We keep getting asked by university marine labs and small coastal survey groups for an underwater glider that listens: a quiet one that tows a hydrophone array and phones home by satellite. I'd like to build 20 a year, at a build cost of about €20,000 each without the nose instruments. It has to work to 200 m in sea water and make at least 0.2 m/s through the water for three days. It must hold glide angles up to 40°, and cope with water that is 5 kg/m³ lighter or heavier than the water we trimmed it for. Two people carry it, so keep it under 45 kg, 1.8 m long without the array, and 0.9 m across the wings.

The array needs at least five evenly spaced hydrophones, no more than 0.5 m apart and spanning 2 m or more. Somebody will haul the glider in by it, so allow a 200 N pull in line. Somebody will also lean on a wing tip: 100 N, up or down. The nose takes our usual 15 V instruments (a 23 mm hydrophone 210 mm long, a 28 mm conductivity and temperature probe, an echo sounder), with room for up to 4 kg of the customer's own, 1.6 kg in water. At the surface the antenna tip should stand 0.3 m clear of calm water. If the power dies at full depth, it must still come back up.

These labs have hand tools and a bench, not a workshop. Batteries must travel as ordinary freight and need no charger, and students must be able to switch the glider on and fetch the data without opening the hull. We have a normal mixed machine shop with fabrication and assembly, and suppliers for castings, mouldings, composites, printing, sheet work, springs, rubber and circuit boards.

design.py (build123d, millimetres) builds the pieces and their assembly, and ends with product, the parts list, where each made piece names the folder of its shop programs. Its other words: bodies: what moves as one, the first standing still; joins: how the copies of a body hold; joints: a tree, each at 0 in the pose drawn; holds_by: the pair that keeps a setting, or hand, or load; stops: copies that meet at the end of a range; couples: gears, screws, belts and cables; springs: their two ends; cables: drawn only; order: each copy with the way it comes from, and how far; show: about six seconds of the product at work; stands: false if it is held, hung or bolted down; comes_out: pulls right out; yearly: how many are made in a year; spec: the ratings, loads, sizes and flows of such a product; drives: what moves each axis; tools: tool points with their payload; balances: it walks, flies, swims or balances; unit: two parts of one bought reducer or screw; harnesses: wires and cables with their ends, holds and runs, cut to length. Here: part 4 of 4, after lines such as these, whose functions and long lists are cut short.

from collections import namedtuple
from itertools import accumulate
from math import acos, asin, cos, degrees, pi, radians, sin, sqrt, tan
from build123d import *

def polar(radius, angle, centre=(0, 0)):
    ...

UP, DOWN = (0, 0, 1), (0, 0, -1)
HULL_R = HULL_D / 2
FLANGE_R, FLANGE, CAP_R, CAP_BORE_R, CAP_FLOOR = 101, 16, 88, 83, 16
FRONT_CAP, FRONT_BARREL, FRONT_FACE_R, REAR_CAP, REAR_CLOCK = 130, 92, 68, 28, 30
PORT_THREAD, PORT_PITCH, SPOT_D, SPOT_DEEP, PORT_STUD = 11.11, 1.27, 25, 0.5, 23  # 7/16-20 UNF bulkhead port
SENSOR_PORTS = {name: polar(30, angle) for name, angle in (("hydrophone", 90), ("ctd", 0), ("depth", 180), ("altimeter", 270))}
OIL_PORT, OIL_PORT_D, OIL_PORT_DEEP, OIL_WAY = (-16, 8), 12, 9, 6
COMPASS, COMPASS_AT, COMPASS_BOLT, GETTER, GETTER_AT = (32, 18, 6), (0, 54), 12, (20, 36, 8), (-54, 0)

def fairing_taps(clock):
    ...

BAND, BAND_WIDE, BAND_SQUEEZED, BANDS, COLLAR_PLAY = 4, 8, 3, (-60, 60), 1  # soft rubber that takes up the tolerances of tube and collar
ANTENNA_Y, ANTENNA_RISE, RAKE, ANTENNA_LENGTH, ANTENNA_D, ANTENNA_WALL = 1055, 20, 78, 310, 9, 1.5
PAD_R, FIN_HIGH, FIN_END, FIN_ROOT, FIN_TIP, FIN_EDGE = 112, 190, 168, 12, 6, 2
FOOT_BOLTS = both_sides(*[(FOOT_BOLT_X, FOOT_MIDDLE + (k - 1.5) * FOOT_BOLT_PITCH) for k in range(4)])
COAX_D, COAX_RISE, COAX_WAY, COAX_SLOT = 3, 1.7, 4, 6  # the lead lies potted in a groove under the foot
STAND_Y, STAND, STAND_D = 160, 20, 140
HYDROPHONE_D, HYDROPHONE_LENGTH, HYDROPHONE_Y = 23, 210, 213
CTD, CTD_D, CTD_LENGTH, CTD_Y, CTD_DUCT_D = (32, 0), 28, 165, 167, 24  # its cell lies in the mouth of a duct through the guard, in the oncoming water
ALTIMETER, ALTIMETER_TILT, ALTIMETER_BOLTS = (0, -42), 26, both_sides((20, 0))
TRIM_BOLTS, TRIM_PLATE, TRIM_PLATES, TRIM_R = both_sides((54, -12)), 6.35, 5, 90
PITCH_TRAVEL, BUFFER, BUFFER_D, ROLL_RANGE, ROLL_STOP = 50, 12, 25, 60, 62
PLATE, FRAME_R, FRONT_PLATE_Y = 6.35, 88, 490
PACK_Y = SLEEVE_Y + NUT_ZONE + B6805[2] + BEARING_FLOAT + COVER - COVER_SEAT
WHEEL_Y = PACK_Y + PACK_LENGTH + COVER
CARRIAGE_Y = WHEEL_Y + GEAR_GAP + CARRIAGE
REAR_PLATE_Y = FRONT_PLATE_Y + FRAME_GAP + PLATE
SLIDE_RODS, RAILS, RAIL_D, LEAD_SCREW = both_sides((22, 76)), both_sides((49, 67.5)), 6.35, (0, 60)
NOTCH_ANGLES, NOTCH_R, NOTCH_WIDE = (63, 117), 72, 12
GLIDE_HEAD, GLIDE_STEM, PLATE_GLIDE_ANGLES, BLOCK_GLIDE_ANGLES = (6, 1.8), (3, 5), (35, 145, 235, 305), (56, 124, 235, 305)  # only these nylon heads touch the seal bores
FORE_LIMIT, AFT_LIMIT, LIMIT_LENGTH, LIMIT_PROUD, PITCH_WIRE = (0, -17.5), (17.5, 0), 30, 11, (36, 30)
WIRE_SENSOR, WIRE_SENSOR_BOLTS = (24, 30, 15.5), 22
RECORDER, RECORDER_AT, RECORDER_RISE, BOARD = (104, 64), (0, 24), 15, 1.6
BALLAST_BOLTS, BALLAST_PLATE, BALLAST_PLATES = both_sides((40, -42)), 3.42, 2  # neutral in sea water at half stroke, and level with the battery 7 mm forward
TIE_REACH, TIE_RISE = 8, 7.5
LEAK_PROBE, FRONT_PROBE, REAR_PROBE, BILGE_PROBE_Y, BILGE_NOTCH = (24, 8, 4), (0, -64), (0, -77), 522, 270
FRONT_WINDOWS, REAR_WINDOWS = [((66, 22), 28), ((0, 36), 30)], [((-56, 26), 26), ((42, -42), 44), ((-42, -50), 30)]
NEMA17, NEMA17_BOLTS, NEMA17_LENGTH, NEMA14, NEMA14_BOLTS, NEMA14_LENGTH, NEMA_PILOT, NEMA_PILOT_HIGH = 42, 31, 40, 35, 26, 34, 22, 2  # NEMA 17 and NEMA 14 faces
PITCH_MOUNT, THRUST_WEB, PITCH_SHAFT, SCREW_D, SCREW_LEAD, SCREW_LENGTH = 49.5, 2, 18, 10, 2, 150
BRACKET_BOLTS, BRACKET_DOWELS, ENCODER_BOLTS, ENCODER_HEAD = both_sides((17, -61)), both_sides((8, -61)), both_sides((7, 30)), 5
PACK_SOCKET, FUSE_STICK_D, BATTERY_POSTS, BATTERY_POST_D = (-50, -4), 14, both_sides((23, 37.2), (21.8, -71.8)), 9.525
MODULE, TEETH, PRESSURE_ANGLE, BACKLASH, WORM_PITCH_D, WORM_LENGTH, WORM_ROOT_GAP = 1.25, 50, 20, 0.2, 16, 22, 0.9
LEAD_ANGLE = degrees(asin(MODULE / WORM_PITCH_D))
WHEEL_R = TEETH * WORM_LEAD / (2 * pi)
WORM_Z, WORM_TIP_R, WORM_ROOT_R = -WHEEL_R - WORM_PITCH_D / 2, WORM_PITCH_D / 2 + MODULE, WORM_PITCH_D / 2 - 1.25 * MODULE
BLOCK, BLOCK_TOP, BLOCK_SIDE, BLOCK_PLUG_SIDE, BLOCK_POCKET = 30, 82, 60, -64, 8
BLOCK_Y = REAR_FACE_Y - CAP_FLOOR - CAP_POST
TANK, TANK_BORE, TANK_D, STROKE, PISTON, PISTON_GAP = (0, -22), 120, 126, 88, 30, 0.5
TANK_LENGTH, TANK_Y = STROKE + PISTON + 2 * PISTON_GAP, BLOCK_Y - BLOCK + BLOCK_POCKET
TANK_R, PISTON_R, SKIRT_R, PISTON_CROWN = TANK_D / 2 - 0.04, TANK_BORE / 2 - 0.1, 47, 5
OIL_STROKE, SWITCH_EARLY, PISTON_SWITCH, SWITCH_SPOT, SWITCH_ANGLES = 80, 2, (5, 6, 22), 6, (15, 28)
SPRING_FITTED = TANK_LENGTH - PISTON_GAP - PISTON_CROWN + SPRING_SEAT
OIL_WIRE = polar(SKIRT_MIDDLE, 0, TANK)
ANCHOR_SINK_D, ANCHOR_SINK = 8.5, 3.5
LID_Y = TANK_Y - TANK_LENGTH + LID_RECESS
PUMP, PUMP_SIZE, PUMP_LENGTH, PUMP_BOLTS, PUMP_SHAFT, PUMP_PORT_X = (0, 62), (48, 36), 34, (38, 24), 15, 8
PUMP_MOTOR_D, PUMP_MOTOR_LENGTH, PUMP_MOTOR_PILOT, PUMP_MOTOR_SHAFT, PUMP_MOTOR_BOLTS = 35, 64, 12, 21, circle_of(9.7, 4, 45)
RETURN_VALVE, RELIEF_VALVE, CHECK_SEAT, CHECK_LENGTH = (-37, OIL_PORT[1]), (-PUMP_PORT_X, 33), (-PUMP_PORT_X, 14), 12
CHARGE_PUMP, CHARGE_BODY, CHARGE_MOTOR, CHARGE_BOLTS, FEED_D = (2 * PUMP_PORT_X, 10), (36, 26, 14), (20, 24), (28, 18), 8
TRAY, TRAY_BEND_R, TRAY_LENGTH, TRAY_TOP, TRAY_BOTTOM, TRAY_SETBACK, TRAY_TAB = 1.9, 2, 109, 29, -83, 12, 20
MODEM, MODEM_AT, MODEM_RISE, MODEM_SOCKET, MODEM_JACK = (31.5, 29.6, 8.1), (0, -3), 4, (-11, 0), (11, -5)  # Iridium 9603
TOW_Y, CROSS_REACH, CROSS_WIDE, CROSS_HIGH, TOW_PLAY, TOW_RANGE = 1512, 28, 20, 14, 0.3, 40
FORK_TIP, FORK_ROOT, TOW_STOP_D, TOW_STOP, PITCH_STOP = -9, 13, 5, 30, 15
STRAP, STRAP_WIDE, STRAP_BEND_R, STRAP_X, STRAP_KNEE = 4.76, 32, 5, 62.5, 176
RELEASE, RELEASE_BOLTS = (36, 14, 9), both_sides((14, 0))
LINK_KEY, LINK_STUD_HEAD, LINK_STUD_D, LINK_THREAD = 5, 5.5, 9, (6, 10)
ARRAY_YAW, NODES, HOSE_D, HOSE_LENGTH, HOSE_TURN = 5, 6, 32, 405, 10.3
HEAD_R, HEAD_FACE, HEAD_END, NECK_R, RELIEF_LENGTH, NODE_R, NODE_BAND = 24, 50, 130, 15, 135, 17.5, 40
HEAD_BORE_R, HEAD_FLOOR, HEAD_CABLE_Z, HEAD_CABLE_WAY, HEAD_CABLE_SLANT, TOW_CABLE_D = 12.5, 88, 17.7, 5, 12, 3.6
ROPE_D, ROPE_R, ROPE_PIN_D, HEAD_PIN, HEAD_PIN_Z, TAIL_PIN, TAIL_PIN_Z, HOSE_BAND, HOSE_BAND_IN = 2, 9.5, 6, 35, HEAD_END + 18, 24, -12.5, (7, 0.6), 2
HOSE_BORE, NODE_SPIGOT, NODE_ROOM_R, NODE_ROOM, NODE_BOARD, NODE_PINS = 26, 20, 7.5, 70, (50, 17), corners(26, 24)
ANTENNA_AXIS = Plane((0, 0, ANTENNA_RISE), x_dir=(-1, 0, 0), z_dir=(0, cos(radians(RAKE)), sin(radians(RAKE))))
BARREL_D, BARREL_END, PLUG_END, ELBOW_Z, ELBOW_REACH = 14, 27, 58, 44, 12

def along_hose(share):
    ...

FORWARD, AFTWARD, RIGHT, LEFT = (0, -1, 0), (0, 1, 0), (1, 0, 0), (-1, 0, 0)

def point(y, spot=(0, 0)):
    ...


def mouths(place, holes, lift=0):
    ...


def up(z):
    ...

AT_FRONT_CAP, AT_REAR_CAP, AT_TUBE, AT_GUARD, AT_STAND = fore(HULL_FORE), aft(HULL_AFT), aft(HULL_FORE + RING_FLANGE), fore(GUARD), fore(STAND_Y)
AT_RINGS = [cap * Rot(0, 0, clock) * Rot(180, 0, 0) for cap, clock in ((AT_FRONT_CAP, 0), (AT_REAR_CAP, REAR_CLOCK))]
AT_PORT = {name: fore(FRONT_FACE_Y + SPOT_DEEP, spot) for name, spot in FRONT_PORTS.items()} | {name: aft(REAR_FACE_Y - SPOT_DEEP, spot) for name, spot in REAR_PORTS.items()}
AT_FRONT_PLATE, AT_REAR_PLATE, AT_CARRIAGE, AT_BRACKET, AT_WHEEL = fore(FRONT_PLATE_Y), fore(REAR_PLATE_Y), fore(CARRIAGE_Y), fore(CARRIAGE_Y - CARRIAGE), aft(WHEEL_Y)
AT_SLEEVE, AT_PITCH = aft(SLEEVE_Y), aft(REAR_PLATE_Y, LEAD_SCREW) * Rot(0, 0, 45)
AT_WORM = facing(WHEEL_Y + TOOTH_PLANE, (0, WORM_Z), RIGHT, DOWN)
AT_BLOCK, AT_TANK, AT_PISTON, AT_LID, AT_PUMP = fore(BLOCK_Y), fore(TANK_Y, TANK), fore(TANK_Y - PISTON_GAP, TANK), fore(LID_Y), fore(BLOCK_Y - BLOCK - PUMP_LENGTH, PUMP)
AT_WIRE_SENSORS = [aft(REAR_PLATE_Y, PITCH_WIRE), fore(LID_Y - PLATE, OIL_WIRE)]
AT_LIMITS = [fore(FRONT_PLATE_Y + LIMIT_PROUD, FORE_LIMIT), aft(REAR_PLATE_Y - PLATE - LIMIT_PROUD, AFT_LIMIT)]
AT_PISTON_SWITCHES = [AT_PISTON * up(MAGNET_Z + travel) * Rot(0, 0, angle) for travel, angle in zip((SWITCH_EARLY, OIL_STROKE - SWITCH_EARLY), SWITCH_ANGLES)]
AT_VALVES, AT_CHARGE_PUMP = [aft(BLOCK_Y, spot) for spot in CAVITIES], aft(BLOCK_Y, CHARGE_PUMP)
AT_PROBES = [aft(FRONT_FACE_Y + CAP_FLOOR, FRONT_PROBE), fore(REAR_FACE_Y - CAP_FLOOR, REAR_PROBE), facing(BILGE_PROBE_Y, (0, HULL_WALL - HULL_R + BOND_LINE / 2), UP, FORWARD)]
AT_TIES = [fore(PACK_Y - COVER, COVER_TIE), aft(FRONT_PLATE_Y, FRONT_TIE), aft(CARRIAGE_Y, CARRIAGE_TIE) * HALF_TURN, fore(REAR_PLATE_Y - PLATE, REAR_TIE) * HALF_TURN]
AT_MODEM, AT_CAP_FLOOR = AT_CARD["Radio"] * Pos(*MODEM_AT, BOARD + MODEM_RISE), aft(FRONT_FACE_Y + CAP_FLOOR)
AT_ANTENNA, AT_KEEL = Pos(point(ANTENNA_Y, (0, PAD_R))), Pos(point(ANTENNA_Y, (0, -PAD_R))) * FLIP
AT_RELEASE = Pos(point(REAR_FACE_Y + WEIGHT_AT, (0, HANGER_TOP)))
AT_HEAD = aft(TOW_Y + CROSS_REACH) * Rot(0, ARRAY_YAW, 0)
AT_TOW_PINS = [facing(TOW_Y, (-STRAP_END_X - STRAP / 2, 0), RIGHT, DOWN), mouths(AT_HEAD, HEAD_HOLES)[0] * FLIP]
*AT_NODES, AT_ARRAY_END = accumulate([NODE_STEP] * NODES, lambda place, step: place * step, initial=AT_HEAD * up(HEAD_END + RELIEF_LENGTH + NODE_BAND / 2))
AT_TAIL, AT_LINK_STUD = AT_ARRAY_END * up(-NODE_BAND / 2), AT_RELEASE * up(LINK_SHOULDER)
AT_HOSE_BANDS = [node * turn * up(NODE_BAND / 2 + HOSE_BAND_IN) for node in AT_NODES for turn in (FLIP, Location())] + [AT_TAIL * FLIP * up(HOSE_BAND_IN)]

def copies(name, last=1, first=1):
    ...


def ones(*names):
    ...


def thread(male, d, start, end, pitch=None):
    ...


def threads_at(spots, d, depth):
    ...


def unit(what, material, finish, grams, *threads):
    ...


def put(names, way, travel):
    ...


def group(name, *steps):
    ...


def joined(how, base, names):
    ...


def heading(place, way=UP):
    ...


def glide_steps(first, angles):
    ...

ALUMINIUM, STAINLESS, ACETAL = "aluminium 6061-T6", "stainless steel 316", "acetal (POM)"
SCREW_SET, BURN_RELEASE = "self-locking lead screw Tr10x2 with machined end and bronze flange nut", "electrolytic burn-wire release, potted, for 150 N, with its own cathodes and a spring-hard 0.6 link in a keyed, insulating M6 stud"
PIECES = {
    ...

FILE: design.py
    "Recorder pillar": unit("hexagon pillar M3 x 15, male and female", "brass C360", "brass", 3, thread(True, 3, 0, -6), thread(False, 3, RECORDER_RISE, RECORDER_RISE - 7)),
    "Leak probe": unit("self-adhesive leak probe", "PVC", "orange plastic", 1),
    "Collar band": unit(f"self-adhesive rubber strip {BAND_WIDE} x {BAND}, 40 Shore A", "rubber CR", "black rubber", 27),
    "Anode": unit("zinc anode 22 x 16", "zinc", "zinc", 40),
    "Release": unit(BURN_RELEASE, "PVC", "black plastic", 8, *threads_at(RELEASE_BOLTS, 3, 7.5)),
    "Burn link": unit(BURN_RELEASE, STAINLESS, "stainless steel", 0.05),
    "Link stud": unit(BURN_RELEASE, "PA6-GF30", "black plastic", 2, thread(True, LINK_THREAD[0], 0, -LINK_THREAD[1])),
    "Weight washer": unit("large washer ISO 7093 M6", STAINLESS, "stainless steel", 2.8),
    "Tow stop": unit(f"grooved pin ISO 8740 {TOW_STOP_D} x {TOW_STOP}", STAINLESS, "stainless steel", 4.5),
    "Cable potting": unit("polyurethane potting resin", "TPU", "black plastic", 0.3),
    "Node hydrophone": unit("air-backed piezoceramic tube hydrophone 6 x 14, -200 dB re 1 V/uPa, resin-coated, with two leads", "resin", "black plastic", 1.2),
    "Head band": unit(f"clamp band {HOSE_BAND[0]} x {HOSE_BAND[1]} for {2 * HEAD_R} mm, black-coated", STAINLESS, "#303236 paint", 5),
    "Hose band": unit(f"clamp band {HOSE_BAND[0]} x {HOSE_BAND[1]} for {HOSE_D} mm, black-coated", STAINLESS, "#303236 paint", 3.4),
    "Array hose": unit(f"polyurethane hose {HOSE_D} x {HOSE_BORE}, {HOSE_LENGTH} long", "TPU", "#34383e plastic", 130),
}

BODIES = {
    "hull": ones("Hull tube"),
    "carriage": ones("Carriage", "Sleeve", "Spacer", "Lead nut", "Worm bracket", "Roll motor", "Encoder head", "Wire anchor", "Worm end bearing outer", "Worm neck bearing outer")
    + [name for kind in ("Sleeve bush", "Rod bush", "Roll bearing inner", "Sleeve nut", "Stop pin", "Lead nut screw", "Encoder screw", "Bracket dowel", "Bracket screw") for name in copies(kind, 2)]
    + copies("Roll motor screw", 4) + ["Tie mount-3", "Tie mount screw-3"],
    "battery": ones("Battery pack", "Worm wheel", "Encoder ring", "Tie mount", "Tie mount screw") + copies("Battery cover", 2) + copies("Battery post", 4) + copies("Battery screw", 8)
    + copies("Wheel screw", 4) + copies("Roll bearing outer", 2) + ["Stop pin-3"],
    "lead screw": ones("Lead screw", "Thrust nut", "Coupling", "Pitch rotor") + copies("Thrust bearing inner", 2) + copies("Coupling set screw", 2),
    "worm": ones("Worm", "Worm set screw", "Roll rotor", "Worm end bearing inner", "Worm neck bearing inner"),
    "pump shaft": ones("Pump shaft", "Pump rotor") + ["Coupling-2"] + copies("Coupling set screw", 4, 3),
    "piston": ones("Piston", "Piston O-ring", "Piston seal", "Guide strip", "Piston magnet") + ["Wire anchor-2"],
    "weight": ones("Drop weight", "Burn link", "Link stud", "Weight spring", "Weight washer", "Weight nut"),
    "cross": ones("Tow cross") + copies("Tow stop", 2),
    "array": ones("Array head", "Cable potting", "Bend relief", "Array tail", "Fill washer", "Fill screw", "Head pin", "Tail pin", "Head band") + copies("Hose band", 2 * NODES + 1)
    + ["Tow pin-2", "Tow clip-2"] + copies("Node shell", 2 * NODES) + copies("Node pin", 4 * NODES)
    + copies("Node board", NODES) + copies("Node hydrophone", NODES) + copies("Array hose", NODES),
}

HOSES = ["Bend relief-1"] + copies("Array hose", NODES)
JOINS = [
    *joined("glue", "Hull tube-1", copies("End ring", 2) + copies("Collar band", 2) + ["Tag pod-1", "Leak probe-3"]),
    ["Locator tag-1", "Tag pod-1", "glue"],
    *[[f"Cap dowel-{k}", f"End ring-{k}", "press"] for k in (1, 2)],
    *joined("press", "Nose fairing-1", copies("Guard insert", 4)),  # knurled and heat-set
    *joined("press", "Collar half-1", copies("Antenna insert", len(FOOT_BOLTS))),  # knurled and heat-set
    *joined("press", "Collar half-2", copies("Keel insert", len(FOOT_BOLTS))),  # knurled and heat-set
    *joined("glue", "Antenna tube-1", ones("Antenna socket", "Antenna tip", "Antenna element")),
    ["Buffer-1", "Front plate-1", "glue"],
    ["Buffer-2", "Rear plate-1", "glue"],
    ["Leak probe-2", "Rear cap-1", "glue"],
    *joined("glue", "Front cap-1", ones("Hydrogen catalyst", "Leak probe")),
    *joined("glue", "Reservoir-1", copies("Piston switch", 2)),
    ["Piston magnet-1", "Piston-1", "glue"],
    *[join for k, base in enumerate(ones("Front plate", "Rear plate", "Valve block")) for join in joined("press", base, copies("Glide", 4 * k + 4, 4 * k + 1))],
    *joined("glue", "Sleeve-1", copies("Sleeve bush", 2)),  # retaining compound
    *[[f"Roll bearing outer-{k}", f"Battery cover-{k}", "press"] for k in (1, 2)],
    *joined("press", "Carriage-1", copies("Rod bush", 2) + copies("Stop pin", 2) + copies("Bracket dowel", 2)),
    ["Stop pin-3", "Battery cover-2", "press"],
    ["Encoder ring-1", "Worm wheel-1", "glue"],
    *joined("press", "Worm bracket-1", ones("Worm end bearing outer", "Worm neck bearing outer")),
    ["Check valve-1", "Valve block-1", "press"],  # expanded in its bore by its own pin
    ["Oil filter-1", "Valve block-1", "press"],
    ["Oil filter-2", "Rear cap-1", "press"],
    ["Core insert-1", "Bladder core-1", "press"],  # knurled and heat-set
    *joined("press", "Tow cross-1", copies("Tow stop", 2)),
    *joined("press", "Tray-1", copies("Tray nut", 3) + copies("Standoff", 16)),  # self-clinching
    *[[f"Node shell-{2 * k + 1}", f"Node shell-{2 * k + 2}", "glue"] for k in range(NODES)],
    *[[f"Node pin-{k + 1}", f"Node shell-{k // 4 * 2 + 1}", "glue"] for k in range(4 * NODES)],
    *[[f"Node board-{k + 1}", f"Node shell-{2 * k + 1}", "glue"] for k in range(NODES)],
    *[[f"Node hydrophone-{k + 1}", f"Node board-{k + 1}", "solder"] for k in range(NODES)],
    *[[f"Node shell-{2 * k + half}", HOSES[k + end], "glue"] for k in range(NODES) for half in (1, 2) for end in (0, 1)],
    ["Array tail-1", HOSES[-1], "glue"],
    *joined("glue", "Array head-1", ones("Bend relief", "Cable potting")),
    ["Head pin-1", "Array head-1", "press"],
    ["Tail pin-1", "Array tail-1", "press"],
    ["Head band-1", "Bend relief-1", "clamp"],
    *[[f"Hose band-{k}", HOSES[k // 2], "clamp"] for k in range(1, 2 * NODES + 2)],
]

# Screws without a lock nut get medium threadlocker, those in the wet an isolating paste; bushes, worm, lead screw and O-rings are greased.
# The end rings cure in a fixture that lines up their dowels, and a rolled slip sheet lines the rear seal bore while the hull goes on or off.
# The engine is filled with degassed oil until the bladder is full with the piston aft.
# Engine and array are bled, and the hull is drawn down to 0.7 bar at its vent; oil and grease are no pieces
ENGINE_STEPS = group(
    "engine", "Valve block-1", *glide_steps(9, BLOCK_GLIDE_ANGLES),
    put("Check valve-1", UP, 80), put("Oil filter-1", FORWARD, 15), put(copies("Gallery plug", 2), UP, 15), put("Gallery plug-3", LEFT, 15),
    put(copies("Valve O-ring", 2), AFTWARD, 10),
    group("relief valve", "Relief valve-1", put("Valve nose O-ring-2", FORWARD, 10)), put("@relief valve", AFTWARD, 30),
    group("return valve", "Return valve-1", put("Valve nose O-ring-1", FORWARD, 10)), put("@return valve", AFTWARD, 30),
    put(copies("Pump O-ring", 4, 3), AFTWARD, 40), put("Charge pump-1", AFTWARD, 40), put(copies("Charge pump screw", 4), AFTWARD, 50),
    group("pump set", "Pump bracket-1", put(ones("Pump motor", "Pump rotor"), FORWARD, 30), put(copies("Pump motor screw", 4), AFTWARD, 50),
          put("Coupling-2", AFTWARD, 35), put(ones("Pump", "Pump shaft"), AFTWARD, 25), put(copies("Coupling set screw", 4, 3), UP, 25)),
    put(copies("Pump O-ring", 2), FORWARD, 10), put("@pump set", FORWARD, 20), put(copies("Pump screw", 4), FORWARD, 150),
    group("piston", "Piston-1", put("Piston O-ring-1", AFTWARD, 15), put("Piston seal-1", AFTWARD, 15), {"put": ones("Guide strip", "Piston magnet"), "in_place": "wound"},
          put("Wire anchor-2", FORWARD, 10)),
    group("reservoir", "Reservoir-1", put("Reservoir O-ring-1", AFTWARD, 10), put("@piston", FORWARD, 130), put(copies("Piston switch", 2), RIGHT, 15)),
    put("@reservoir", FORWARD, 150), put(copies("Reservoir rod", 4), FORWARD, 150), put("Piston spring-1", FORWARD, 150),
    group("lid", "Reservoir lid-1", put("Travel sensor-2", FORWARD, 30), put(copies("Travel sensor screw", 4, 3), FORWARD, 35)),
    put("@lid", FORWARD, 40), put(copies("Reservoir nut", 4), FORWARD, 30))

STERN_STEPS = [
    {"put": ["Rear cap-1"]},
    put("Cap O-ring-4", FORWARD, 30), put("Cap O-ring-3", FORWARD, 20),
    put(copies("Port O-ring", 9, 6), AFTWARD, 10), put(["Bulkhead connector-4"] + ones("Release bulkhead", "Antenna bulkhead", "Switch bulkhead"), AFTWARD, 30),
    put(copies("Port nut", 9, 6), FORWARD, 50),
    put("Leak probe-2", FORWARD, 50), put(copies("Block stud", 4), FORWARD, 60), put(copies("Cap post", 4), FORWARD, 95),
    group("transfer tube", "Transfer tube-1", put("Transfer O-ring-1", AFTWARD, 10), put("Transfer O-ring-2", FORWARD, 10)), put("@transfer tube", FORWARD, 100),
    ENGINE_STEPS, put("@engine", FORWARD, 90), put(copies("Tie rod", 4), FORWARD, 150),
    put(["Oil filter-2", "Cap stud-5"], AFTWARD, 40), group("core", "Bladder core-1", put("Core insert-1", FORWARD, 15)), put("@core", AFTWARD, 40),
    put("Bladder-1", AFTWARD, 200), put("Clamp ring-1", AFTWARD, 210), put(copies("Bladder screw", 8), AFTWARD, 220),
]

FRAME_STEPS = group(
    "frame", "Rear plate-1", *glide_steps(5, PLATE_GLIDE_ANGLES),
    put("Limit sensor-2", AFTWARD, 25), put("Limit nut-2", AFTWARD, 20), put("Travel sensor-1", AFTWARD, 20), put(copies("Travel sensor screw", 2), AFTWARD, 30),
    put("Tie mount-4", FORWARD, 15), put("Tie mount screw-4", FORWARD, 20),
    group("pitch drive", "Pitch mount-1", put(["Thrust bearing inner-2", "Thrust bearing outer-2"], FORWARD, 15), put(ones("Thrust bearing inner", "Thrust bearing outer"), FORWARD, 15),
          put("Lead screw-1", FORWARD, 40), put("Thrust nut-1", AFTWARD, 45), put("Coupling-1", AFTWARD, 35)),
    put("@pitch drive", AFTWARD, 175), put(ones("Pitch motor", "Pitch rotor"), AFTWARD, 25), put(copies("Pitch motor screw", 4), FORWARD, 210),
    put(copies("Coupling set screw", 2), heading(AT_PITCH, (0, 1, 0)), 40),
    put(["Main shaft-1"] + copies("Slide rod", 2) + copies("Harness rail", 2), FORWARD, 160), put(["Shaft washer-2"] + copies("Rod washer", 4, 3), AFTWARD, 100),
    put(["Shaft screw-2"] + copies("Rod screw", 4, 3) + copies("Rail screw", 4, 3), AFTWARD, 110),
    group("tray", "Tray-1", put(copies("Tray nut", 3), AFTWARD, 120), put(copies("Standoff", 8), LEFT, 30), put(copies("Standoff", 16, 9), RIGHT, 20),
          group("radio", "Radio board-1", put(copies("Modem spacer", 2), RIGHT, 20), put("Satellite modem-1", RIGHT, 20), put(copies("Modem screw", 2), RIGHT, 25), put(copies("Modem nut", 2), LEFT, 10)),
          put("@radio", RIGHT, 20), put("Control board-1", RIGHT, 25), put(copies("Board screw", 8), RIGHT, 30),
          put(ones("Drive board", "Power board"), LEFT, 20), put(copies("Board screw", 16, 9), LEFT, 30)),
    put("@tray", AFTWARD, 100), put(copies("Tray screw", 3), FORWARD, 490), put("Buffer-2", FORWARD, 480))

MASS_STEPS = group(
    "moving mass", "Battery cover-2",
    put("Stop pin-3", AFTWARD, 15), put(copies("Battery post", 2), FORWARD, 20), put(copies("Battery screw", 6, 5), AFTWARD, 50),
    put("Battery cover-1", FORWARD, 20), put(copies("Battery screw", 2), FORWARD, 25), put("Tie mount-1", FORWARD, 10), put("Tie mount screw-1", FORWARD, 15),
    group("sleeve", "Sleeve-1", put("Sleeve bush-1", FORWARD, 25), put("Sleeve bush-2", AFTWARD, 25), put(["Roll bearing inner-2", "Roll bearing outer-2"], AFTWARD, 70)),
    put("@sleeve", AFTWARD, 310), put(ones("Roll bearing inner", "Roll bearing outer"), FORWARD, 25), put("Sleeve nut-1", FORWARD, 15),
    put("Worm wheel-1", AFTWARD, 65), put(copies("Wheel screw", 4), AFTWARD, 70), put("Encoder ring-1", AFTWARD, 35), put("Spacer-1", AFTWARD, 65),
    group("carriage", "Carriage-1", put(copies("Rod bush", 2), AFTWARD, 15), put(copies("Stop pin", 2) + copies("Bracket dowel", 2), FORWARD, 15),
          put("Lead nut-1", AFTWARD, 20), put(copies("Lead nut screw", 2), AFTWARD, 20), put(["Wire anchor-1", "Tie mount-3"], AFTWARD, 15), put("Tie mount screw-3", AFTWARD, 15),
          put("Encoder head-1", FORWARD, 30), put(copies("Encoder screw", 2), FORWARD, 35),
          group("roll drive", "Worm bracket-1", put(ones("Worm end bearing inner", "Worm end bearing outer"), RIGHT, 60), put("Worm-1", RIGHT, 60),
                put(ones("Worm neck bearing inner", "Worm neck bearing outer"), RIGHT, 15), put(ones("Roll motor", "Roll rotor"), RIGHT, 25),
                put(copies("Roll motor screw", 4), LEFT, 70), put("Worm set screw-1", AFTWARD, 20)),
          put("@roll drive", FORWARD, 30), put(copies("Bracket screw", 2), FORWARD, 50)),
    put("@carriage", AFTWARD, 70) | {"lead": 2 * pi * WHEEL_R / tan(radians(LEAD_ANGLE)), "at": point(WHEEL_Y)}, put("Sleeve nut-2", AFTWARD, 20))

CHASSIS_STEPS = [
    FRAME_STEPS, put("@frame", FORWARD, 120), put(copies("Tie screw", 4), FORWARD, 490),
    MASS_STEPS, put("@moving mass", FORWARD, 420),
    group("front plate", "Front plate-1", *glide_steps(1, PLATE_GLIDE_ANGLES),
          put("Limit sensor-1", FORWARD, 25), put("Limit nut-1", FORWARD, 20), put(["Buffer-1", "Tie mount-2"], AFTWARD, 20),
          put("Tie mount screw-2", AFTWARD, 20), put(copies("Recorder pillar", 4), FORWARD, 25)),
    put("@front plate", FORWARD, 25), put(["Shaft washer-1"] + copies("Rod washer", 2), FORWARD, 25), put(["Shaft screw-1"] + copies("Rod screw", 2) + copies("Rail screw", 2), FORWARD, 40),
    *[put(name, FORWARD, 25) for name in copies("Ballast plate", BALLAST_PLATES)], put(copies("Ballast screw", 2), FORWARD, 70),
    put("Recorder board-1", FORWARD, 50), put(copies("Board screw", 20, 17), FORWARD, 55),
    put("Battery pack-1", DOWN, 130), put(copies("Battery post", 4, 3), DOWN, 40),
    *[put(copies("Battery screw", last, last - 1), (0, way, 0), 22) | {"path": [(0, 22 * way, 0), (0, 0, -40)]} for last, way in ((4, -1), (8, 1))],
]


def ring_steps(k, outward, inward):
    return [group(f"ring {k}", f"End ring-{k}", put(f"Ring O-ring-{k}", inward, 20), put(f"Cap dowel-{k}", outward, 15)), put(f"@ring {k}", outward, 35),
            put(f"Bonding screw-{k}", outward, 50) | {"path": [heading(AT_RINGS[k - 1], (0, -15, 0)), heading(AT_RINGS[k - 1], (0, 0, -50))]}]


CLOSING_STEPS = [
    group("hull", "Hull tube-1", put("Port O-ring-10", UP, 10), put("Vacuum plug-1", UP, 15), put("Vent nut-1", DOWN, 10) | {"path": [(0, 0, -20), (0, 260, 0)]},
          put("Leak probe-3", UP, 10) | {"path": [(0, 0, 10), (0, -80, 0)]}, *ring_steps(1, FORWARD, AFTWARD), *ring_steps(2, AFTWARD, FORWARD)),
    put("@hull", FORWARD, 820), put(copies("Cap screw", 12, 7), AFTWARD, 230),
    group("front cap", "Front cap-1", put("Cap O-ring-2", AFTWARD, 30), put("Cap O-ring-1", AFTWARD, 20), put(copies("Port O-ring", 5), FORWARD, 10),
          put(copies("Bulkhead connector", 3) + ones("Depth sensor", "Service bulkhead"), FORWARD, 30), put(copies("Port nut", 5), AFTWARD, 150),
          put(ones("Compass", "Hydrogen catalyst", "Leak probe"), AFTWARD, 150), put(copies("Compass screw", 2), AFTWARD, 150)),
    put("@front cap", FORWARD, 60), put(copies("Cap screw", 6), FORWARD, 180),
]

NOSE_STEPS = [
    put("Anode-2", FORWARD, 35), put("Anode screw-2", FORWARD, 45),
    put(copies("Cap stud", 4), FORWARD, 40), put(copies("Stand post", 4), FORWARD, 35), put(copies("Wet plug", 3) + ["Dummy plug-1"], FORWARD, 160),
    group("sensors", "Sensor stand-1", put("Altimeter-1", FORWARD, 10), put(copies("Altimeter screw", 2), AFTWARD, 35),
          *[put(name, AFTWARD, 15) for name in copies("Trim weight", TRIM_PLATES)], put(copies("Trim screw", 2), FORWARD, 120), put(copies("Trim nut", 2), AFTWARD, 15),
          put(ones("Nose hydrophone", "CTD probe"), FORWARD, 150), put("Probe set screw-1", UP, 65), put("Probe set screw-2", RIGHT, 50)),
    put("@sensors", FORWARD, 60), put(copies("Stand screw", 4), FORWARD, 180),
    group("nose", "Nose fairing-1", put(copies("Guard insert", 4), FORWARD, 15), put("Nose guard-1", FORWARD, 15), put(copies("Guard screw", 4), FORWARD, 35)),
    put("@nose", FORWARD, 460),
    *[put(f"Fairing screw-{k + 1}", heading(place), 20) for k, place in enumerate(mouths(AT_FRONT_CAP, fairing_taps(0)))],
]

MAST, ASTERN = tuple(ANTENNA_AXIS.z_dir), heading(AT_HEAD)
TAIL_STEPS = [
    {"put": copies("Collar band", 2), "in_place": "wound"},
    put("Collar half-2", DOWN, 110), put("Wing-1", RIGHT, 30), put("Wing-2", LEFT, 30), put("Collar half-1", UP, 110),
    put(copies("Wing washer", 6), UP, 110), put(copies("Wing screw", 6), UP, 135), put(copies("Wing washer", 12, 7), DOWN, 110), put(copies("Wing lug nut", 6), DOWN, 110),
    put(copies("Antenna insert", len(FOOT_BOLTS)), UP, 10), put(copies("Keel insert", len(FOOT_BOLTS)), DOWN, 10),
    group("antenna", "Antenna socket-1", put("Antenna tube-1", MAST, 180), put("Antenna element-1", tuple(-ANTENNA_AXIS.z_dir), ANTENNA_LENGTH), put("Antenna tip-1", MAST, 15)),
    put("@antenna", UP, 10), put(copies("Antenna screw", len(FOOT_BOLTS)), UP, 140),
    put("Keel fin-1", DOWN, 10), put(copies("Keel screw", len(FOOT_BOLTS)), DOWN, 140),
    group("tag", "Tag pod-1", put("Locator tag-1", DOWN, 12)), put("@tag", UP, 140),
    put(copies("Tow strap", 2), AFTWARD, 210),
    group("hanger", "Weight hanger-1", put(ones("Release", "Burn link", "Link stud"), UP, 40), put("Weight seat-1", DOWN, 40), put(copies("Release screw", 2), DOWN, 45)),
    put("@hanger", DOWN, 70),
    put("Anode-1", AFTWARD, 265), put(copies("Tail screw", 6) + ["Anode screw-1"], AFTWARD, 265),
    *[put(name, DOWN, 55) for name in ones("Drop weight", "Weight spring", "Weight washer", "Weight nut")],
    put(["Wet plug-4"] + ones("Release plug", "Antenna plug", "Shorting plug"), AFTWARD, 230),
    group("array head", "Array head-1", put("Tow cross-1", FORWARD, 30), put(["Tow pin-2", "Tow stop-2"], UP, 45), put("Tow clip-2", heading(AT_TOW_PINS[1], LEFT), 15),
          put("Head pin-1", heading(AT_HEAD, RIGHT), 50), put("Bend relief-1", ASTERN, 35), put("Head band-1", ASTERN, 140), put("Hose band-1", ASTERN, 15)),
    put("@array head", AFTWARD, 30), put(ones("Tow pin", "Tow stop"), LEFT, 40), put("Tow clip-1", heading(AT_TOW_PINS[0], LEFT), 20),
]


def node_steps(k):
    return [group(f"node {k}", f"Node shell-{2 * k - 1}", put(copies("Node pin", 4 * k, 4 * k - 3), UP, 10),
                  group(f"element {k}", f"Node board-{k}", put(f"Node hydrophone-{k}", DOWN, 10)), put(f"@element {k}", UP, 15), put(f"Node shell-{2 * k}", UP, 15)),
            put(f"@node {k}", heading(AT_NODES[k - 1]), 25),
            group(f"hose {k}", f"Array hose-{k}", *[put(f"Hose band-{n + 1}", heading(AT_HOSE_BANDS[n], DOWN), 15) for n in (2 * k - 1, 2 * k)]), put(f"@hose {k}", heading(AT_NODES[k - 1]), 25)]


ARRAY_STEPS = [
    {"put": ["Cable potting-1"], "in_place": "poured"}, *node_steps(1)[:2], put("Tail fairing-1", AFTWARD, 630),
    *[put(f"Fairing screw-{k + 7}", heading(place), 20) for k, place in enumerate(mouths(AT_REAR_CAP, fairing_taps(REAR_CLOCK)))],
    *node_steps(1)[2:], *[step for k in range(2, NODES + 1) for step in node_steps(k)],
    group("array tail", "Array tail-1", put("Tail pin-1", heading(AT_TAIL, RIGHT), 40)), put("@array tail", heading(AT_TAIL), 25),
    *[put(name, heading(AT_TAIL), 25) for name in ones("Fill washer", "Fill screw")],
]

# Sockets on the boards, with their nets from pin 1 on
PINS = {name: nets.split() for name, nets in {
    "battery": "VBAT GND",
    "switch": "VSWITCHED - VFUSED",
    "arming": "VCELL_FUSED - VBACKUP",
    "release": "LINK GND",
    "drive supply": "GND GND +15V +15V",
    "pitch motor": "PITCH_1B PITCH_1A PITCH_2A PITCH_2B",
    "carriage": "ROLL_1B ROLL_1A ROLL_2A ROLL_2B ENCODER_LOW +3V3 ROLL_ANGLE",
    "pump": "PUMP_LOW +15V_PUMP",
    "charge pump": "PUMP_LOW +15V_CHARGE",
    "valve": "VALVE_LOW - +5V_VALVE",
    "power link": "+15V_SENSORS +5V GND SDA SCL HOLD BACKUP_SENSE",
    "drive link": "GND AWAKE DIR PITCH_STEP ROLL_STEP PUMP VALVE ROLL_ANGLE",
    "radio link": "+5V GND GND SAT_TX SAT_RX SAT_ON GPS_ON SDA SCL",
    "trunk": "+15V_SENSORS +5V GND REC_TX REC_RX FORE_LIMIT LEAK ARRAY_A ARRAY_B +15V_LIMITS",
    "pitch sensors": "+3V3 PITCH_TRAVEL GND +15V_LIMITS AFT_LIMIT GND",
    "oil sensors": "+3V3 OIL_TRAVEL GND +15V_LIMITS OIL_EMPTY GND +15V_LIMITS OIL_FULL GND",
    "array": "+5V_ARRAY GND ARRAY_A ARRAY_B",
    "leak": "LEAK GND",
    "bow": "+15V_LIMITS FORE_LIMIT GND",
    "service": "CONSOLE_TX CONSOLE_RX USB_5V GND USB_DP USB_DM",
    "front cap": "+15V_AUDIO GND AUDIO_A AUDIO_B +15V_CTD GND BUS_A BUS_B +3V3 GND SDA SCL +15V_SOUNDER GND BUS_A BUS_B +3V3 GND SDA SCL LEAK GND",
}.items()}
COLOURS = {"GND": "black", "+3V3": "orange", "+5V": "pink", "+15V": "red", "VBAT": "red", "VFUSED": "red", "VSWITCHED": "red", "VCELL": "orange", "VBACKUP": "orange"}
SIGNAL_COLOURS = ["white", "yellow", "green", "blue", "violet", "grey", "brown"]
SIGNAL, FINE, POWER = "AWG26 PTFE", "AWG26 silicone", "AWG18 silicone"


def at(place, *spot):
    return tuple((place * Pos(*spot)).position)


def socket(board, ref, **more):
    return {"board": f"{board} board-1", "ref": ref, **more}


def lead(copy, spot, out, **more):
    return {"on": copy, "by": "lead", "at": spot, "out": out, **more}


def port_lead(copy, port):
    return lead(copy, at(AT_PORT[port], 0, 0, -PORT_STUD), heading(AT_PORT[port], DOWN))


def wet_end(plug, connector, port):
    return {"on": connector, "drawn": plug, "by": "mould", "at": at(AT_PORT[port], 0, 0, PLUG_END), "out": heading(AT_PORT[port])}


def tie(copy, y, spot, along=AFTWARD):
    return {"tie": copy, "at": point(y, spot), "along": along}


def on_mount(k):
    return {"tie": f"Tie mount-{k}", "at": at(AT_TIES[k - 1], TIE_REACH, 0, TIE_RISE), "along": UP}


def colour(net, pin):
    return COLOURS.get(net.split("_")[0], SIGNAL_COLOURS[pin % len(SIGNAL_COLOURS)])


def wires(pins, plug, ends, size=SIGNAL, amps=0.1):
    """From a board's plug, pin by pin, to ends that each take so many pins."""
    ends = ends if isinstance(ends, dict) else {ends: len(PINS[pins])}
    targets = [f"{end}.{k + 1}" for end, count in ends.items() for k in range(count)]
    return [[net, f"{plug}.{pin}", to, f"{size} {colour(net, pin)}", amps] for pin, (net, to) in enumerate(zip(PINS[pins], targets), 1) if net != "-"]


def cable(kind, d, start, end, nets, amps):
    return {"kind": kind, "d": d, "from": start, "to": end, "cores": [[net, str(pin), str(pin), colour(net, pin), amps] for pin, net in enumerate(nets, 1)]}


def rail_run(rail, side):
    """Ties along a harness rail, and the run through them from the front."""
    holds = {f"rail{k}": tie(rail, RAIL_TIE_Y + k * RAIL_TIE_PITCH, (side * RAIL_TIE[0], RAIL_TIE[1])) for k in range(RAIL_TIES)}
    return holds, [item for name in holds for item in (name, RAIL_TIE_PITCH + 0.5)][:-1]


def link(name, after, first, second, via, size=SIGNAL, amps=0.1):
    return {"name": name.capitalize(), "after": after, "ends": {"a": first, "b": second}, "runs": [["a", *via, "b"]], "wires": wires(name, "a", "b", size, amps)}


def nose_lead(k, port, sensor, y, spot, nets, length):
    return {"name": f"{sensor} lead", "after": "@sensors", "ends": {"plug": wet_end(f"Wet plug-{k}", f"Bulkhead connector-{k}", port), "sensor": lead(f"{sensor}-1", point(y, spot), AFTWARD)},
            "runs": [["plug", length, "sensor"]], "cables": [cable("4x0.14 twisted PUR cable", 4, "plug", "sensor", nets, 0.15)]}


def node_end(k, ref):
    return {"board": f"Node board-{k}", "ref": ref, "out": heading(AT_NODES[k - 1], DOWN if ref == "J1" else UP)}


def node_link(k):
    middle = [at(AT_NODES[k - 1] * up(NODE_BAND / 2) * along_hose(step / 24), *polar(7 * (0 < step < 24), 45 * step), 0) for step in range(25)]
    return {"name": f"Array link {k}", "after": f"@element {k}", "ends": {"a": node_end(k, "J2"), "b": node_end(k + 1, "J1")},
            "runs": [{"via": ["a", 430, *middle, "b"], "cover": "twisted", "dressed": True}], "wires": wires("array", "a", "b")}


RAIL_TIE, RAIL_TIE_Y, RAIL_TIE_PITCH, RAIL_TIES = (43.5, 70), 530, 95, 5
(LEFT_RAIL, ALONG_LEFT), (RIGHT_RAIL, ALONG_RIGHT) = rail_run("Harness rail-1", -1), rail_run("Harness rail-2", 1)
NOTCHES = [point(REAR_PLATE_Y - PLATE / 2, polar(NOTCH_R + 5, angle)) for angle in NOTCH_ANGLES] + [point(FRONT_PLATE_Y - PLATE / 2, polar(NOTCH_R + 5, NOTCH_ANGLES[0]))]
TRAY_GAP_Y = REAR_PLATE_Y + TRAY_SETBACK / 2
HEAD_COIL = [at(AT_HEAD, *polar(r, 90 + 55 * k), HEAD_FLOOR + 2 + 9.5 * k) for k, r in enumerate((9, *[8] * 13, 6, 3, 0))]
ROPE_PLACES = [node * up(NODE_BAND / 2) * place for node in AT_NODES for place in (up(-NODE_BAND - NODE_SPIGOT), along_hose(0), along_hose(0.5))] + [AT_TAIL * up(-60)]
ROPE_LEGS = [[(AT_HEAD * up(HEAD_PIN_Z), side * (ROPE_PIN_D + ROPE_D) / 2), *[(place, side * ROPE_R) for place in ROPE_PLACES], (AT_TAIL * up(TAIL_PIN_Z), side * (ROPE_PIN_D + ROPE_D) / 2)][::side]
             for side in (1, -1)]
THREADED = {"fitted_in_place": True}  # a bulkhead connector's leads pass its port and nut before they get their housing

HARNESSES = [
    link("drive supply", "Board screw-16", socket("Power", "J3"), socket("Drive", "J1"), [60], "AWG20 silicone", 2.5),
    link("radio link", "Board screw-16", socket("Control", "J3"), socket("Radio", "J1"), [45], amps=0.5),
    link("power link", "Board screw-16", socket("Power", "J4"), socket("Control", "J1"), [85, point(TRAY_GAP_Y, (-15, -27)), point(TRAY_GAP_Y, (15, -27))], amps=0.8),
    link("drive link", "Board screw-16", socket("Drive", "J6"), socket("Control", "J2"), [105, point(TRAY_GAP_Y, (-15, -14)), point(TRAY_GAP_Y, (15, -14)), point(978, (34, -12))]),
    {"name": "Battery", "after": "Shaft screw-1",
     "ends": {"pack": {"on": "Battery pack-1", "by": "XT30 2", "at": point(PACK_Y, PACK_SOCKET), "out": FORWARD, "row": RIGHT, "after": "Battery screw-8"}, "board": socket("Power", "J1")},
     "holds": {"cover": on_mount(1), "plate": on_mount(2), **LEFT_RAIL, "rod": tie("Tie rod-1", 978, (-43, 59))},
     "runs": [["pack", 135, point(553, (-32, 24)), point(556, (0, 33)), point(556, (30, 30)), "cover"], {"via": ["cover", 235, point(540, (22, -60)), point(515, (-48, -48)), "plate"], "cover": "twisted"},
              ["plate", 75, *ALONG_LEFT, 72, NOTCHES[1], "rod", 135, point(1000, (-42, 10)), "board"]],
     "wires": wires("battery", "board", "pack", POWER, 5)},
    {"name": "Carriage", "after": "@moving mass",
     "ends": {"motor": lead("Roll motor-1", point(866, (61, WORM_Z + NEMA14 / 2)), UP), "encoder": lead("Encoder head-1", at(AT_BRACKET, 12, 24, ENCODER_HEAD / 2), RIGHT),
              "board": socket("Drive", "J3")},
     "holds": {"carriage": on_mount(3), "plate": on_mount(4)},
     "runs": [["motor", 80, point(878, (60, 12)), point(889, (48, 8)), "carriage"], ["encoder", 95, point(874, (57, 23)), point(889, (48, 12)), "carriage"],
              {"via": ["carriage", 200, point(905, (25, -62)), point(930, (-38, -62)), "plate"], "cover": "twisted"},
              ["plate", 105, point(REAR_PLATE_Y, REAR_WINDOWS[0][0]), "board"]],
     "wires": wires("carriage", "board", {"motor": 4, "encoder": 3}, FINE, 0.8)},
    {"name": "Pitch motor", "after": "Tray screw-1", "ends": {"motor": lead("Pitch motor-1", at(AT_PITCH, 0, -NEMA17 / 2, PITCH_MOUNT + 34), heading(AT_PITCH, (0, -1, 0))), "board": socket("Drive", "J2")},
     "runs": [["motor", 50, "board"]], "wires": wires("pitch motor", "board", "motor", FINE, 1.2)},
    {"name": "Pump motor", "after": "Tie screw-1", "ends": {"motor": lead("Pump motor-1", point(1058, (-PUMP_MOTOR_D / 2, PUMP[1])), LEFT), "board": socket("Drive", "J4")},
     "runs": [{"via": ["motor", 80, "board"], "cover": "twisted"}], "wires": wires("pump", "board", "motor", "AWG20 silicone", 4)},
    {"name": "Pitch sensors", "after": "Tray screw-1",
     "ends": {"travel": lead("Travel sensor-1", at(AT_WIRE_SENSORS[0], -9.5, 0, WIRE_SENSOR[2]), AFTWARD), "limit": lead("Limit sensor-2", at(AT_LIMITS[1], 0, 0, LIMIT_LENGTH), AFTWARD),
              "board": socket("Control", "J5")},
     "runs": [["travel", 55, "board"], ["limit", 45, "board"]], "wires": wires("pitch sensors", "board", {"travel": 3, "limit": 3})},

    {"name": "Oil sensors", "after": "Tie screw-1",
     "ends": {"travel": lead("Travel sensor-2", at(AT_WIRE_SENSORS[1], 9.5, 0, WIRE_SENSOR[2]), FORWARD), "board": socket("Control", "J6"),
              **{end: lead(f"Piston switch-{k + 1}", at(AT_PISTON_SWITCHES[k], TANK_R + 3, 0, PISTON_SWITCH[2] - SWITCH_SPOT), FORWARD) for k, end in enumerate(("empty", "full"))}},
     "holds": {"wall": {"by": "tape", "on": "Reservoir-1", "at": point(1100, polar(TANK_R + 1.2, SWITCH_ANGLES[0], TANK)), "along": AFTWARD}},
     "runs": [["travel", 60, "board"], ["empty", 64, "wall", 105, "board"], ["full", 90, "board"]], "wires": wires("oil sensors", "board", {"travel": 3, "empty": 3, "full": 3})},
    {"name": "Stern power", "after": "Tie screw-1",
     "ends": {"switch": port_lead("Switch bulkhead-1", "switch"), "valve": lead("Return valve-1", point(BLOCK_Y + 30, polar(8.25, 180, RETURN_VALVE)), LEFT),
              "charge": lead("Charge pump-1", at(AT_CHARGE_PUMP, 0, -CHARGE_MOTOR[0] / 2, CHARGE_BODY[2] + CHARGE_MOTOR[1] - 3), DOWN), "boost": socket("Drive", "J7"),
              "main": socket("Power", "J2", **THREADED), "arm": socket("Power", "J6", **THREADED), "coil": socket("Drive", "J5")},
     "holds": {"cap": tie("Transfer tube-1", 1236, polar(9.4, 270, OIL_PORT)), "aft": tie("Tie rod-3", 1160, (-72, -15.5)), "fore": tie("Tie rod-3", 1095, (-72, -15.5))},
     "runs": [["switch", 102, "cap", 145, point(1224, (-40, -8)), point(1219, (-72, 6)), point(1185, (-73, 6)), "aft"],
              ["valve", 120, point(1222, (-71, 13)), point(1185, (-72, 12)), "aft", 66, "fore", 115, "main"], ["fore", 100, "coil"], ["fore", 102, "arm"],
              ["charge", 50, "cap"], ["fore", 90, "boost"]],
     "wires": wires("switch", "main", "switch", POWER, 5) + wires("valve", "coil", "valve", "AWG24 PTFE", 0.8) + wires("charge pump", "boost", "charge", amps=0.3)
     + [["VCELL_FUSED", "arm.1", "switch.4", "AWG24 PTFE orange", 1], ["VBACKUP", "arm.3", "switch.5", "AWG24 PTFE orange", 1]]},
    {"name": "Release feed", "after": "Tie screw-1", "ends": {"port": port_lead("Release bulkhead-1", "release"), "burn": socket("Power", "J5", **THREADED)},
     "holds": {"aft": tie("Tie rod-3", 1170, (-78.5, -20)), "fore": tie("Tie rod-3", 1105, (-78.5, -20))},
     "runs": [["port", 122, point(1238, (-58, -22)), point(1219, (-76, -7)), point(1186, (-78, -9)), "aft", 66, "fore", 115, point(1064, (-70, -40)), "burn"]],
     "wires": wires("release", "burn", "port", "AWG24 PTFE", 0.3)},
    {"name": "Stern signals", "after": "Tie screw-1",
     "ends": {"array": port_lead("Bulkhead connector-4", "array"), "probe": lead("Leak probe-2", at(AT_PROBES[1], 0, 0, LEAK_PROBE[2]), FORWARD),
              "data": socket("Control", "J7", **THREADED), "leak": socket("Control", "J8")},
     "holds": {"block": {"by": "tape", "on": "Valve block-1", "at": point(BLOCK_Y - BLOCK / 2, (BLOCK_SIDE + 1.4, 32)), "along": AFTWARD},
               "aft": tie("Tie rod-2", 1160, (56, 51.4)), "fore": tie("Tie rod-2", 1065, (56, 51.4))},
     "runs": [["probe", 150, "block"], {"via": ["array", 55, "block", 52, "aft", 96, "fore", 75, "data"], "cover": "twisted"}, ["fore", 80, "leak"]],
     "wires": wires("array", "data", "array") + wires("leak", "leak", "probe")},
    {"name": "Radio feed", "after": "Tie screw-1", "ends": {"port": port_lead("Antenna bulkhead-1", "antenna"), "radio": socket("Radio", "J2", exit=UP)},
     "holds": {"aft": tie("Tie rod-2", 1150, (50, 61.6)), "fore": tie("Tie rod-2", 1085, (50, 61.6))},
     "runs": [["port", 148, point(1232, (40, 67)), point(1218, (57, 60)), point(1202, (62, 60)), point(1185, (61, 61)), "aft", 66, "fore", 148, point(1062, (30, 48)), point(1057, (18, 0)), "radio"]],
     "cables": [{"kind": "coax RG178", "d": 1.8, "from": "port", "to": "radio"}]},
    {"name": "Modem jumper", "after": "Modem nut-1",
     "ends": {"modem": {"on": "Satellite modem-1", "by": "U.FL", "at": at(AT_MODEM, *MODEM_JACK, MODEM[2]), "out": RIGHT, "exit": FORWARD}, "radio": socket("Radio", "J3", exit=FORWARD)},
     "runs": [["modem", 60, at(AT_MODEM, -8, 8, MODEM[2] + 2), "radio"]], "cables": [{"kind": "coax 1.13", "d": 1.13, "from": "modem", "to": "radio"}]},
    {"name": "Trunk", "after": "Board screw-17", "ends": {"recorder": socket("Recorder", "J1"), "control": socket("Control", "J4")}, "holds": RIGHT_RAIL,
     "runs": [{"via": ["recorder", 110, point(455, (33, 68)), NOTCHES[2], *ALONG_RIGHT, 125, NOTCHES[0], "control"], "cover": "twisted"}], "wires": wires("trunk", "control", "recorder", amps=0.3)},
    {"name": "Bow", "after": "Board screw-17",
     "ends": {"limit": lead("Limit sensor-1", at(AT_LIMITS[0], 0, 0, LIMIT_LENGTH), FORWARD), "board": socket("Recorder", "J3")},
     "runs": [["limit", 55, "board"]], "wires": wires("bow", "board", "limit")},
    {"name": "Bilge", "after": "Cap screw-7",  # its lead lies out through the front ring while the hull goes on, and the front plate's notch passes over it
     "ends": {"probe": lead("Leak probe-3", at(AT_PROBES[2], LEAK_PROBE[0] / 2, 0, LEAK_PROBE[2] / 2), FORWARD), "board": socket("Recorder", "J7")},
     "runs": [["probe", 145, point(FRONT_PLATE_Y - PLATE / 2, polar(NOTCH_R + 5, BILGE_NOTCH)), point(455, (-25, -45)), "board"]], "wires": wires("leak", "board", "probe")},
    {"name": "Service", "after": "Port nut-5", "ends": {"board": socket("Recorder", "J6", **THREADED), "port": port_lead("Service bulkhead-1", "service")},
     "holds": {"wall": {"by": "tape", "on": "Front cap-1", "at": point(400, polar(CAP_BORE_R - 1.5, 310)), "along": AFTWARD}},
     "runs": [{"via": ["port", 74, "wall", 145, point(425, (35, -10)), "board"], "cover": "twisted"}], "wires": wires("service", "board", "port")},
    {"name": "Front cap", "after": "Cap screw-7",
     "ends": {"board": socket("Recorder", "J2", **THREADED), "depth": port_lead("Depth sensor-1", "depth"), "compass": lead("Compass-1", at(AT_CAP_FLOOR, *COMPASS_AT, COMPASS[2]), AFTWARD),
              "probe": lead("Leak probe-1", at(AT_PROBES[0], 0, 0, LEAK_PROBE[2]), AFTWARD),
              **{port: port_lead(f"Bulkhead connector-{k}", port) for k, port in enumerate(("hydrophone", "ctd", "altimeter"), 1)}},
     "holds": {"breakout": {"at": point(385), "along": AFTWARD}},
     "runs": [{"via": [port, 56, "breakout"], "cover": "twisted"} for port in SENSOR_PORTS] + [["probe", 88, "breakout"]]
     + [{"via": ["compass", 77, "breakout"], "cover": "twisted"}, {"via": ["breakout", 145, point(420, (35, 25)), "board"], "cover": "spiral"}],
     "wires": wires("front cap", "board", dict.fromkeys([*SENSOR_PORTS, "compass"], 4) | {"probe": 2}, amps=0.15)},
    nose_lead(1, "hydrophone", "Nose hydrophone", HYDROPHONE_Y, (0, 0), PINS["front cap"][:4], 62),
    nose_lead(2, "ctd", "CTD probe", CTD_Y, CTD, PINS["front cap"][4:8], 100),
    nose_lead(3, "altimeter", "Altimeter", STAND_Y - STAND, ALTIMETER, PINS["front cap"][12:16], 130),
    {"name": "Release lead", "after": "Release plug-1", "ends": {"plug": wet_end("Release plug-1", "Release bulkhead-1", "release"), "release": lead("Release-1", at(AT_RELEASE, 0, RELEASE[1] / 2, RELEASE[2] / 2), AFTWARD)},
     "runs": [["plug", 95, "release"]], "cables": [cable("2x0.25 PUR cable", 3.5, "plug", "release", PINS["release"], 0.3)]},
    {"name": "Aerial", "after": "Antenna element-1",
     "ends": {"element": lead("Antenna element-1", at(AT_ANTENNA, 0, 0, COAX_RISE), AFTWARD),
              "plug": {"on": "Antenna bulkhead-1", "drawn": "Antenna plug-1", "by": "mould", "at": at(AT_PORT["antenna"], 0, ELBOW_REACH, ELBOW_Z), "out": UP, "after": "Antenna plug-1"}},
     "holds": {name: {"by": "glue", "on": "Antenna socket-1", "at": point(y, (0, PAD_R + COAX_RISE)), "along": AFTWARD} for name, y in (("fore", 1085), ("aft", 1220))},
     "runs": [["element", 30, "fore", 135, "aft", 119, point(1285, (0, HULL_R - 1)), "plug"]], "cables": [{"kind": "coax RG316 in a PUR jacket", "d": COAX_D, "from": "element", "to": "plug"}]},
    {"name": "Tow cable", "after": "Tow clip-1", "ends": {"plug": wet_end("Wet plug-4", "Bulkhead connector-4", "array"), "node": node_end(1, "J1")},
     "holds": {"strap": tie("Tow strap-1", 1445, (STRAP_X - 3, STRAP_WIDE / 2 + 2)), "head": {"tie": "Array head-1", "at": at(AT_HEAD, 0, HEAD_CABLE_Z - 0.4, HEAD_FACE - 8), "along": ASTERN}},
     "runs": [["plug", 112, "strap", 222, point(1485, (32, 22)), point(1525, (0, 42)), "head"], {"via": ["head", 258, *HEAD_COIL, "node"], "dressed": True}],  # a slack coil
     "cables": [cable("4x0.14 twisted PUR cable", TOW_CABLE_D, "plug", "node", PINS["array"], 0.1)]},
    *[node_link(k) for k in range(1, NODES)],
]

product = {
    "name": "Underwater glider with towed hydrophone array",
    "yearly": 20,
    "pieces": PIECES,
    "bodies": BODIES,
    "joins": JOINS,
    "joints": [
        {"name": "pitch", "type": "slide", "on": "hull", "moves": "carriage", "at": point(CARRIAGE_Y), "axis": FORWARD, "range": [-PITCH_TRAVEL, PITCH_TRAVEL],
         "holds_by": ones("Lead screw", "Lead nut")},
        {"name": "roll", "type": "hinge", "on": "carriage", "moves": "battery", "at": point(WHEEL_Y), "axis": FORWARD, "range": [-ROLL_RANGE, ROLL_RANGE]},
        {"name": "pitch screw", "type": "hinge", "on": "hull", "moves": "lead screw", "at": point(REAR_PLATE_Y, LEAD_SCREW), "axis": AFTWARD},
        {"name": "roll worm", "type": "hinge", "on": "carriage", "moves": "worm", "at": tuple(AT_WORM.position), "axis": RIGHT},
        {"name": "pump", "type": "hinge", "on": "hull", "moves": "pump shaft", "at": tuple(AT_PUMP.position), "axis": FORWARD},
        {"name": "buoyancy", "type": "slide", "on": "hull", "moves": "piston", "at": tuple(AT_PISTON.position), "axis": FORWARD, "range": [0, STROKE]},
        {"name": "release", "type": "slide", "on": "hull", "moves": "weight", "at": tuple(AT_RELEASE.position), "axis": DOWN, "range": [0, 60],
         "comes_out": True, "holds_by": ones("Release", "Burn link")},
        {"name": "tow pitch", "type": "hinge", "on": "hull", "moves": "cross", "at": point(TOW_Y), "axis": RIGHT, "range": [-TOW_RANGE, TOW_RANGE], "holds_by": "load"},
        {"name": "tow yaw", "type": "hinge", "on": "cross", "moves": "array", "at": tuple(AT_HEAD.position), "axis": UP,
         "range": [-TOW_RANGE - ARRAY_YAW, TOW_RANGE - ARRAY_YAW], "holds_by": "load"},
    ],
    "stops": [
        *[{"joint": "pitch", "at": side * PITCH_TRAVEL, "between": ["Sleeve-1", buffer]} for side, buffer in zip((1, -1), copies("Buffer", 2))],
        *[{"joint": "tow pitch", "at": side * TOW_RANGE, "between": ones("Tow stop", "Tow strap")} for side in (1, -1)],
        *[{"joint": "tow yaw", "at": side * TOW_RANGE - ARRAY_YAW, "between": ["Array head-1", "Tow stop-2"]} for side in (1, -1)],
    ],
    "couples": [
        {"follows": "pitch screw", "drive": "pitch", "ratio": 360 / SCREW_LEAD, "between": ones("Lead screw", "Lead nut"), "unit": True},
        {"follows": "roll worm", "drive": "roll", "ratio": -TEETH, "between": ones("Worm", "Worm wheel")},
    ],
    "drives": [
        {"joint": "pitch", "by": ones("Pitch motor", "Pitch rotor"), "rated": 180, "peak": 270, "speed": 5},
        {"joint": "roll", "by": ones("Roll motor", "Roll rotor"), "rated": 2, "peak": 2.7, "speed": 10},
        {"joint": "pump", "by": ones("Pump motor", "Pump rotor"), "rated": 0.1, "peak": 0.18, "speed": 3090 * 6},
        {"joint": "buoyancy", "by": ones("Reservoir", "Piston"), "rated": 170, "peak": 270, "speed": 0.45},
    ],
    "springs": [{"copy": "Piston spring-1", "from": ["piston", tuple((AT_PISTON * up(PISTON_CROWN)).position)], "to": ["hull", tuple((AT_PISTON * up(PISTON_CROWN + SPRING_FITTED)).position)]}],
    # Rails: 15 V from the battery through a slow 8 A fuse and the shorting plug, which cuts all drives. Behind it, each with a fast fuse:
    # pumps 6.3 A, steppers 2 A, and 1 A each for the 5 V converter, the return valve's own 5 V converter and the step-up that holds the sensors at 15 V,
    # so that all work until the pack is down to 8 V; 3.3 V from a regulator on each board.
    # Hydrophone, CTD, altimeter and the limit sensors each have a load switch and a resettable fuse, and the array's 5 V a switch that limits it to 0.85 A.
    # A fused 3 V cell, armed by the shorting plug and read by the control board, serves the release alone: 20 s after HOLD falls, a step-up to 12 V
    # drives 0.17 A through the link and parts it in 2.5 minutes. From the 200 m turn the glider is then at 240 m, and the hull bears 315 m.
    # Drive board, pumps and steppers in turn: pitch stepper 1.2 A (Pitch motor), roll stepper 0.8 A and roll encoder (Carriage), pump 4 A at most (Pump motor),
    # charge pump 0.3 A and return valve 0.8 A (Stern power). Power board: shorting plug (Stern power), release (Release feed, Release lead).
    # Control board: travel sensors, aft limit and piston switches (Pitch sensors, Oil sensors), rear leak probe (Stern signals).
    # Recorder board: compass, nose and depth sensors and front leak probe (Front cap), fore limit (Bow), middle leak probe (Bilge),
    # array (Trunk, Stern signals, Tow cable), the flight processor's console and the memory card's USB reader (Service).
    # Radio board: modem (Modem jumper), antenna (Radio feed, Aerial).
    "cables": [
        {"d": 0.5, "finish": "stainless steel", "through": [["hull", point(REAR_PLATE_Y, PITCH_WIRE), FORWARD], ["carriage", point(CARRIAGE_Y + 3, PITCH_WIRE), FORWARD]]},
        {"d": 0.5, "finish": "stainless steel", "through": [["hull", point(LID_Y - PLATE, OIL_WIRE), AFTWARD], ["piston", point(TANK_Y - PISTON_GAP - PISTON + ANCHOR_SINK - 3, OIL_WIRE), AFTWARD]]},
        {"d": ROPE_D, "finish": "#c9a836 plastic",  # aramid, 2 kN a leg, spliced into one loop
         "through": [["array", at(place, 0, y, 0), heading(place, UP if y > 0 else DOWN)] for place, y in [*ROPE_LEGS[0], *ROPE_LEGS[1], ROPE_LEGS[0][0]]]},
    ],
    "harnesses": HARNESSES,
    "order": STERN_STEPS + CHASSIS_STEPS + CLOSING_STEPS + NOSE_STEPS + TAIL_STEPS + ARRAY_STEPS,
    "show": [
        {"move": {"buoyancy": OIL_STROKE, "pitch": PITCH_TRAVEL, "tow pitch": 8}, "seconds": 1.5},
        {"move": {"roll": ROLL_RANGE, "tow yaw": -35}, "seconds": 1.2},
        {"move": {"roll": -ROLL_RANGE, "tow yaw": 10}, "seconds": 1.4},
        {"move": {"pump": 3600, "buoyancy": 0, "pitch": -PITCH_TRAVEL, "roll": 0, "tow yaw": 0, "tow pitch": 0}, "seconds": 2},
        {"move": {"pitch": 0}, "seconds": 0.6},
    ],
    "tools": [{"on": "Sensor stand-1", "at": point(STAND_Y), "payload_kg": 4}],  # in air; in water 1.6 kg at most, in place of the trim weights
    "balances": True,  # it swims
    "stands": False,  # it floats, and lies in a cradle ashore
    "spec": {"grams": 38500, "volts": 15, "ip": 68},  # estimate: 37 kg with 0.8 kg of oil, and 1.5 kg of array before filling
}
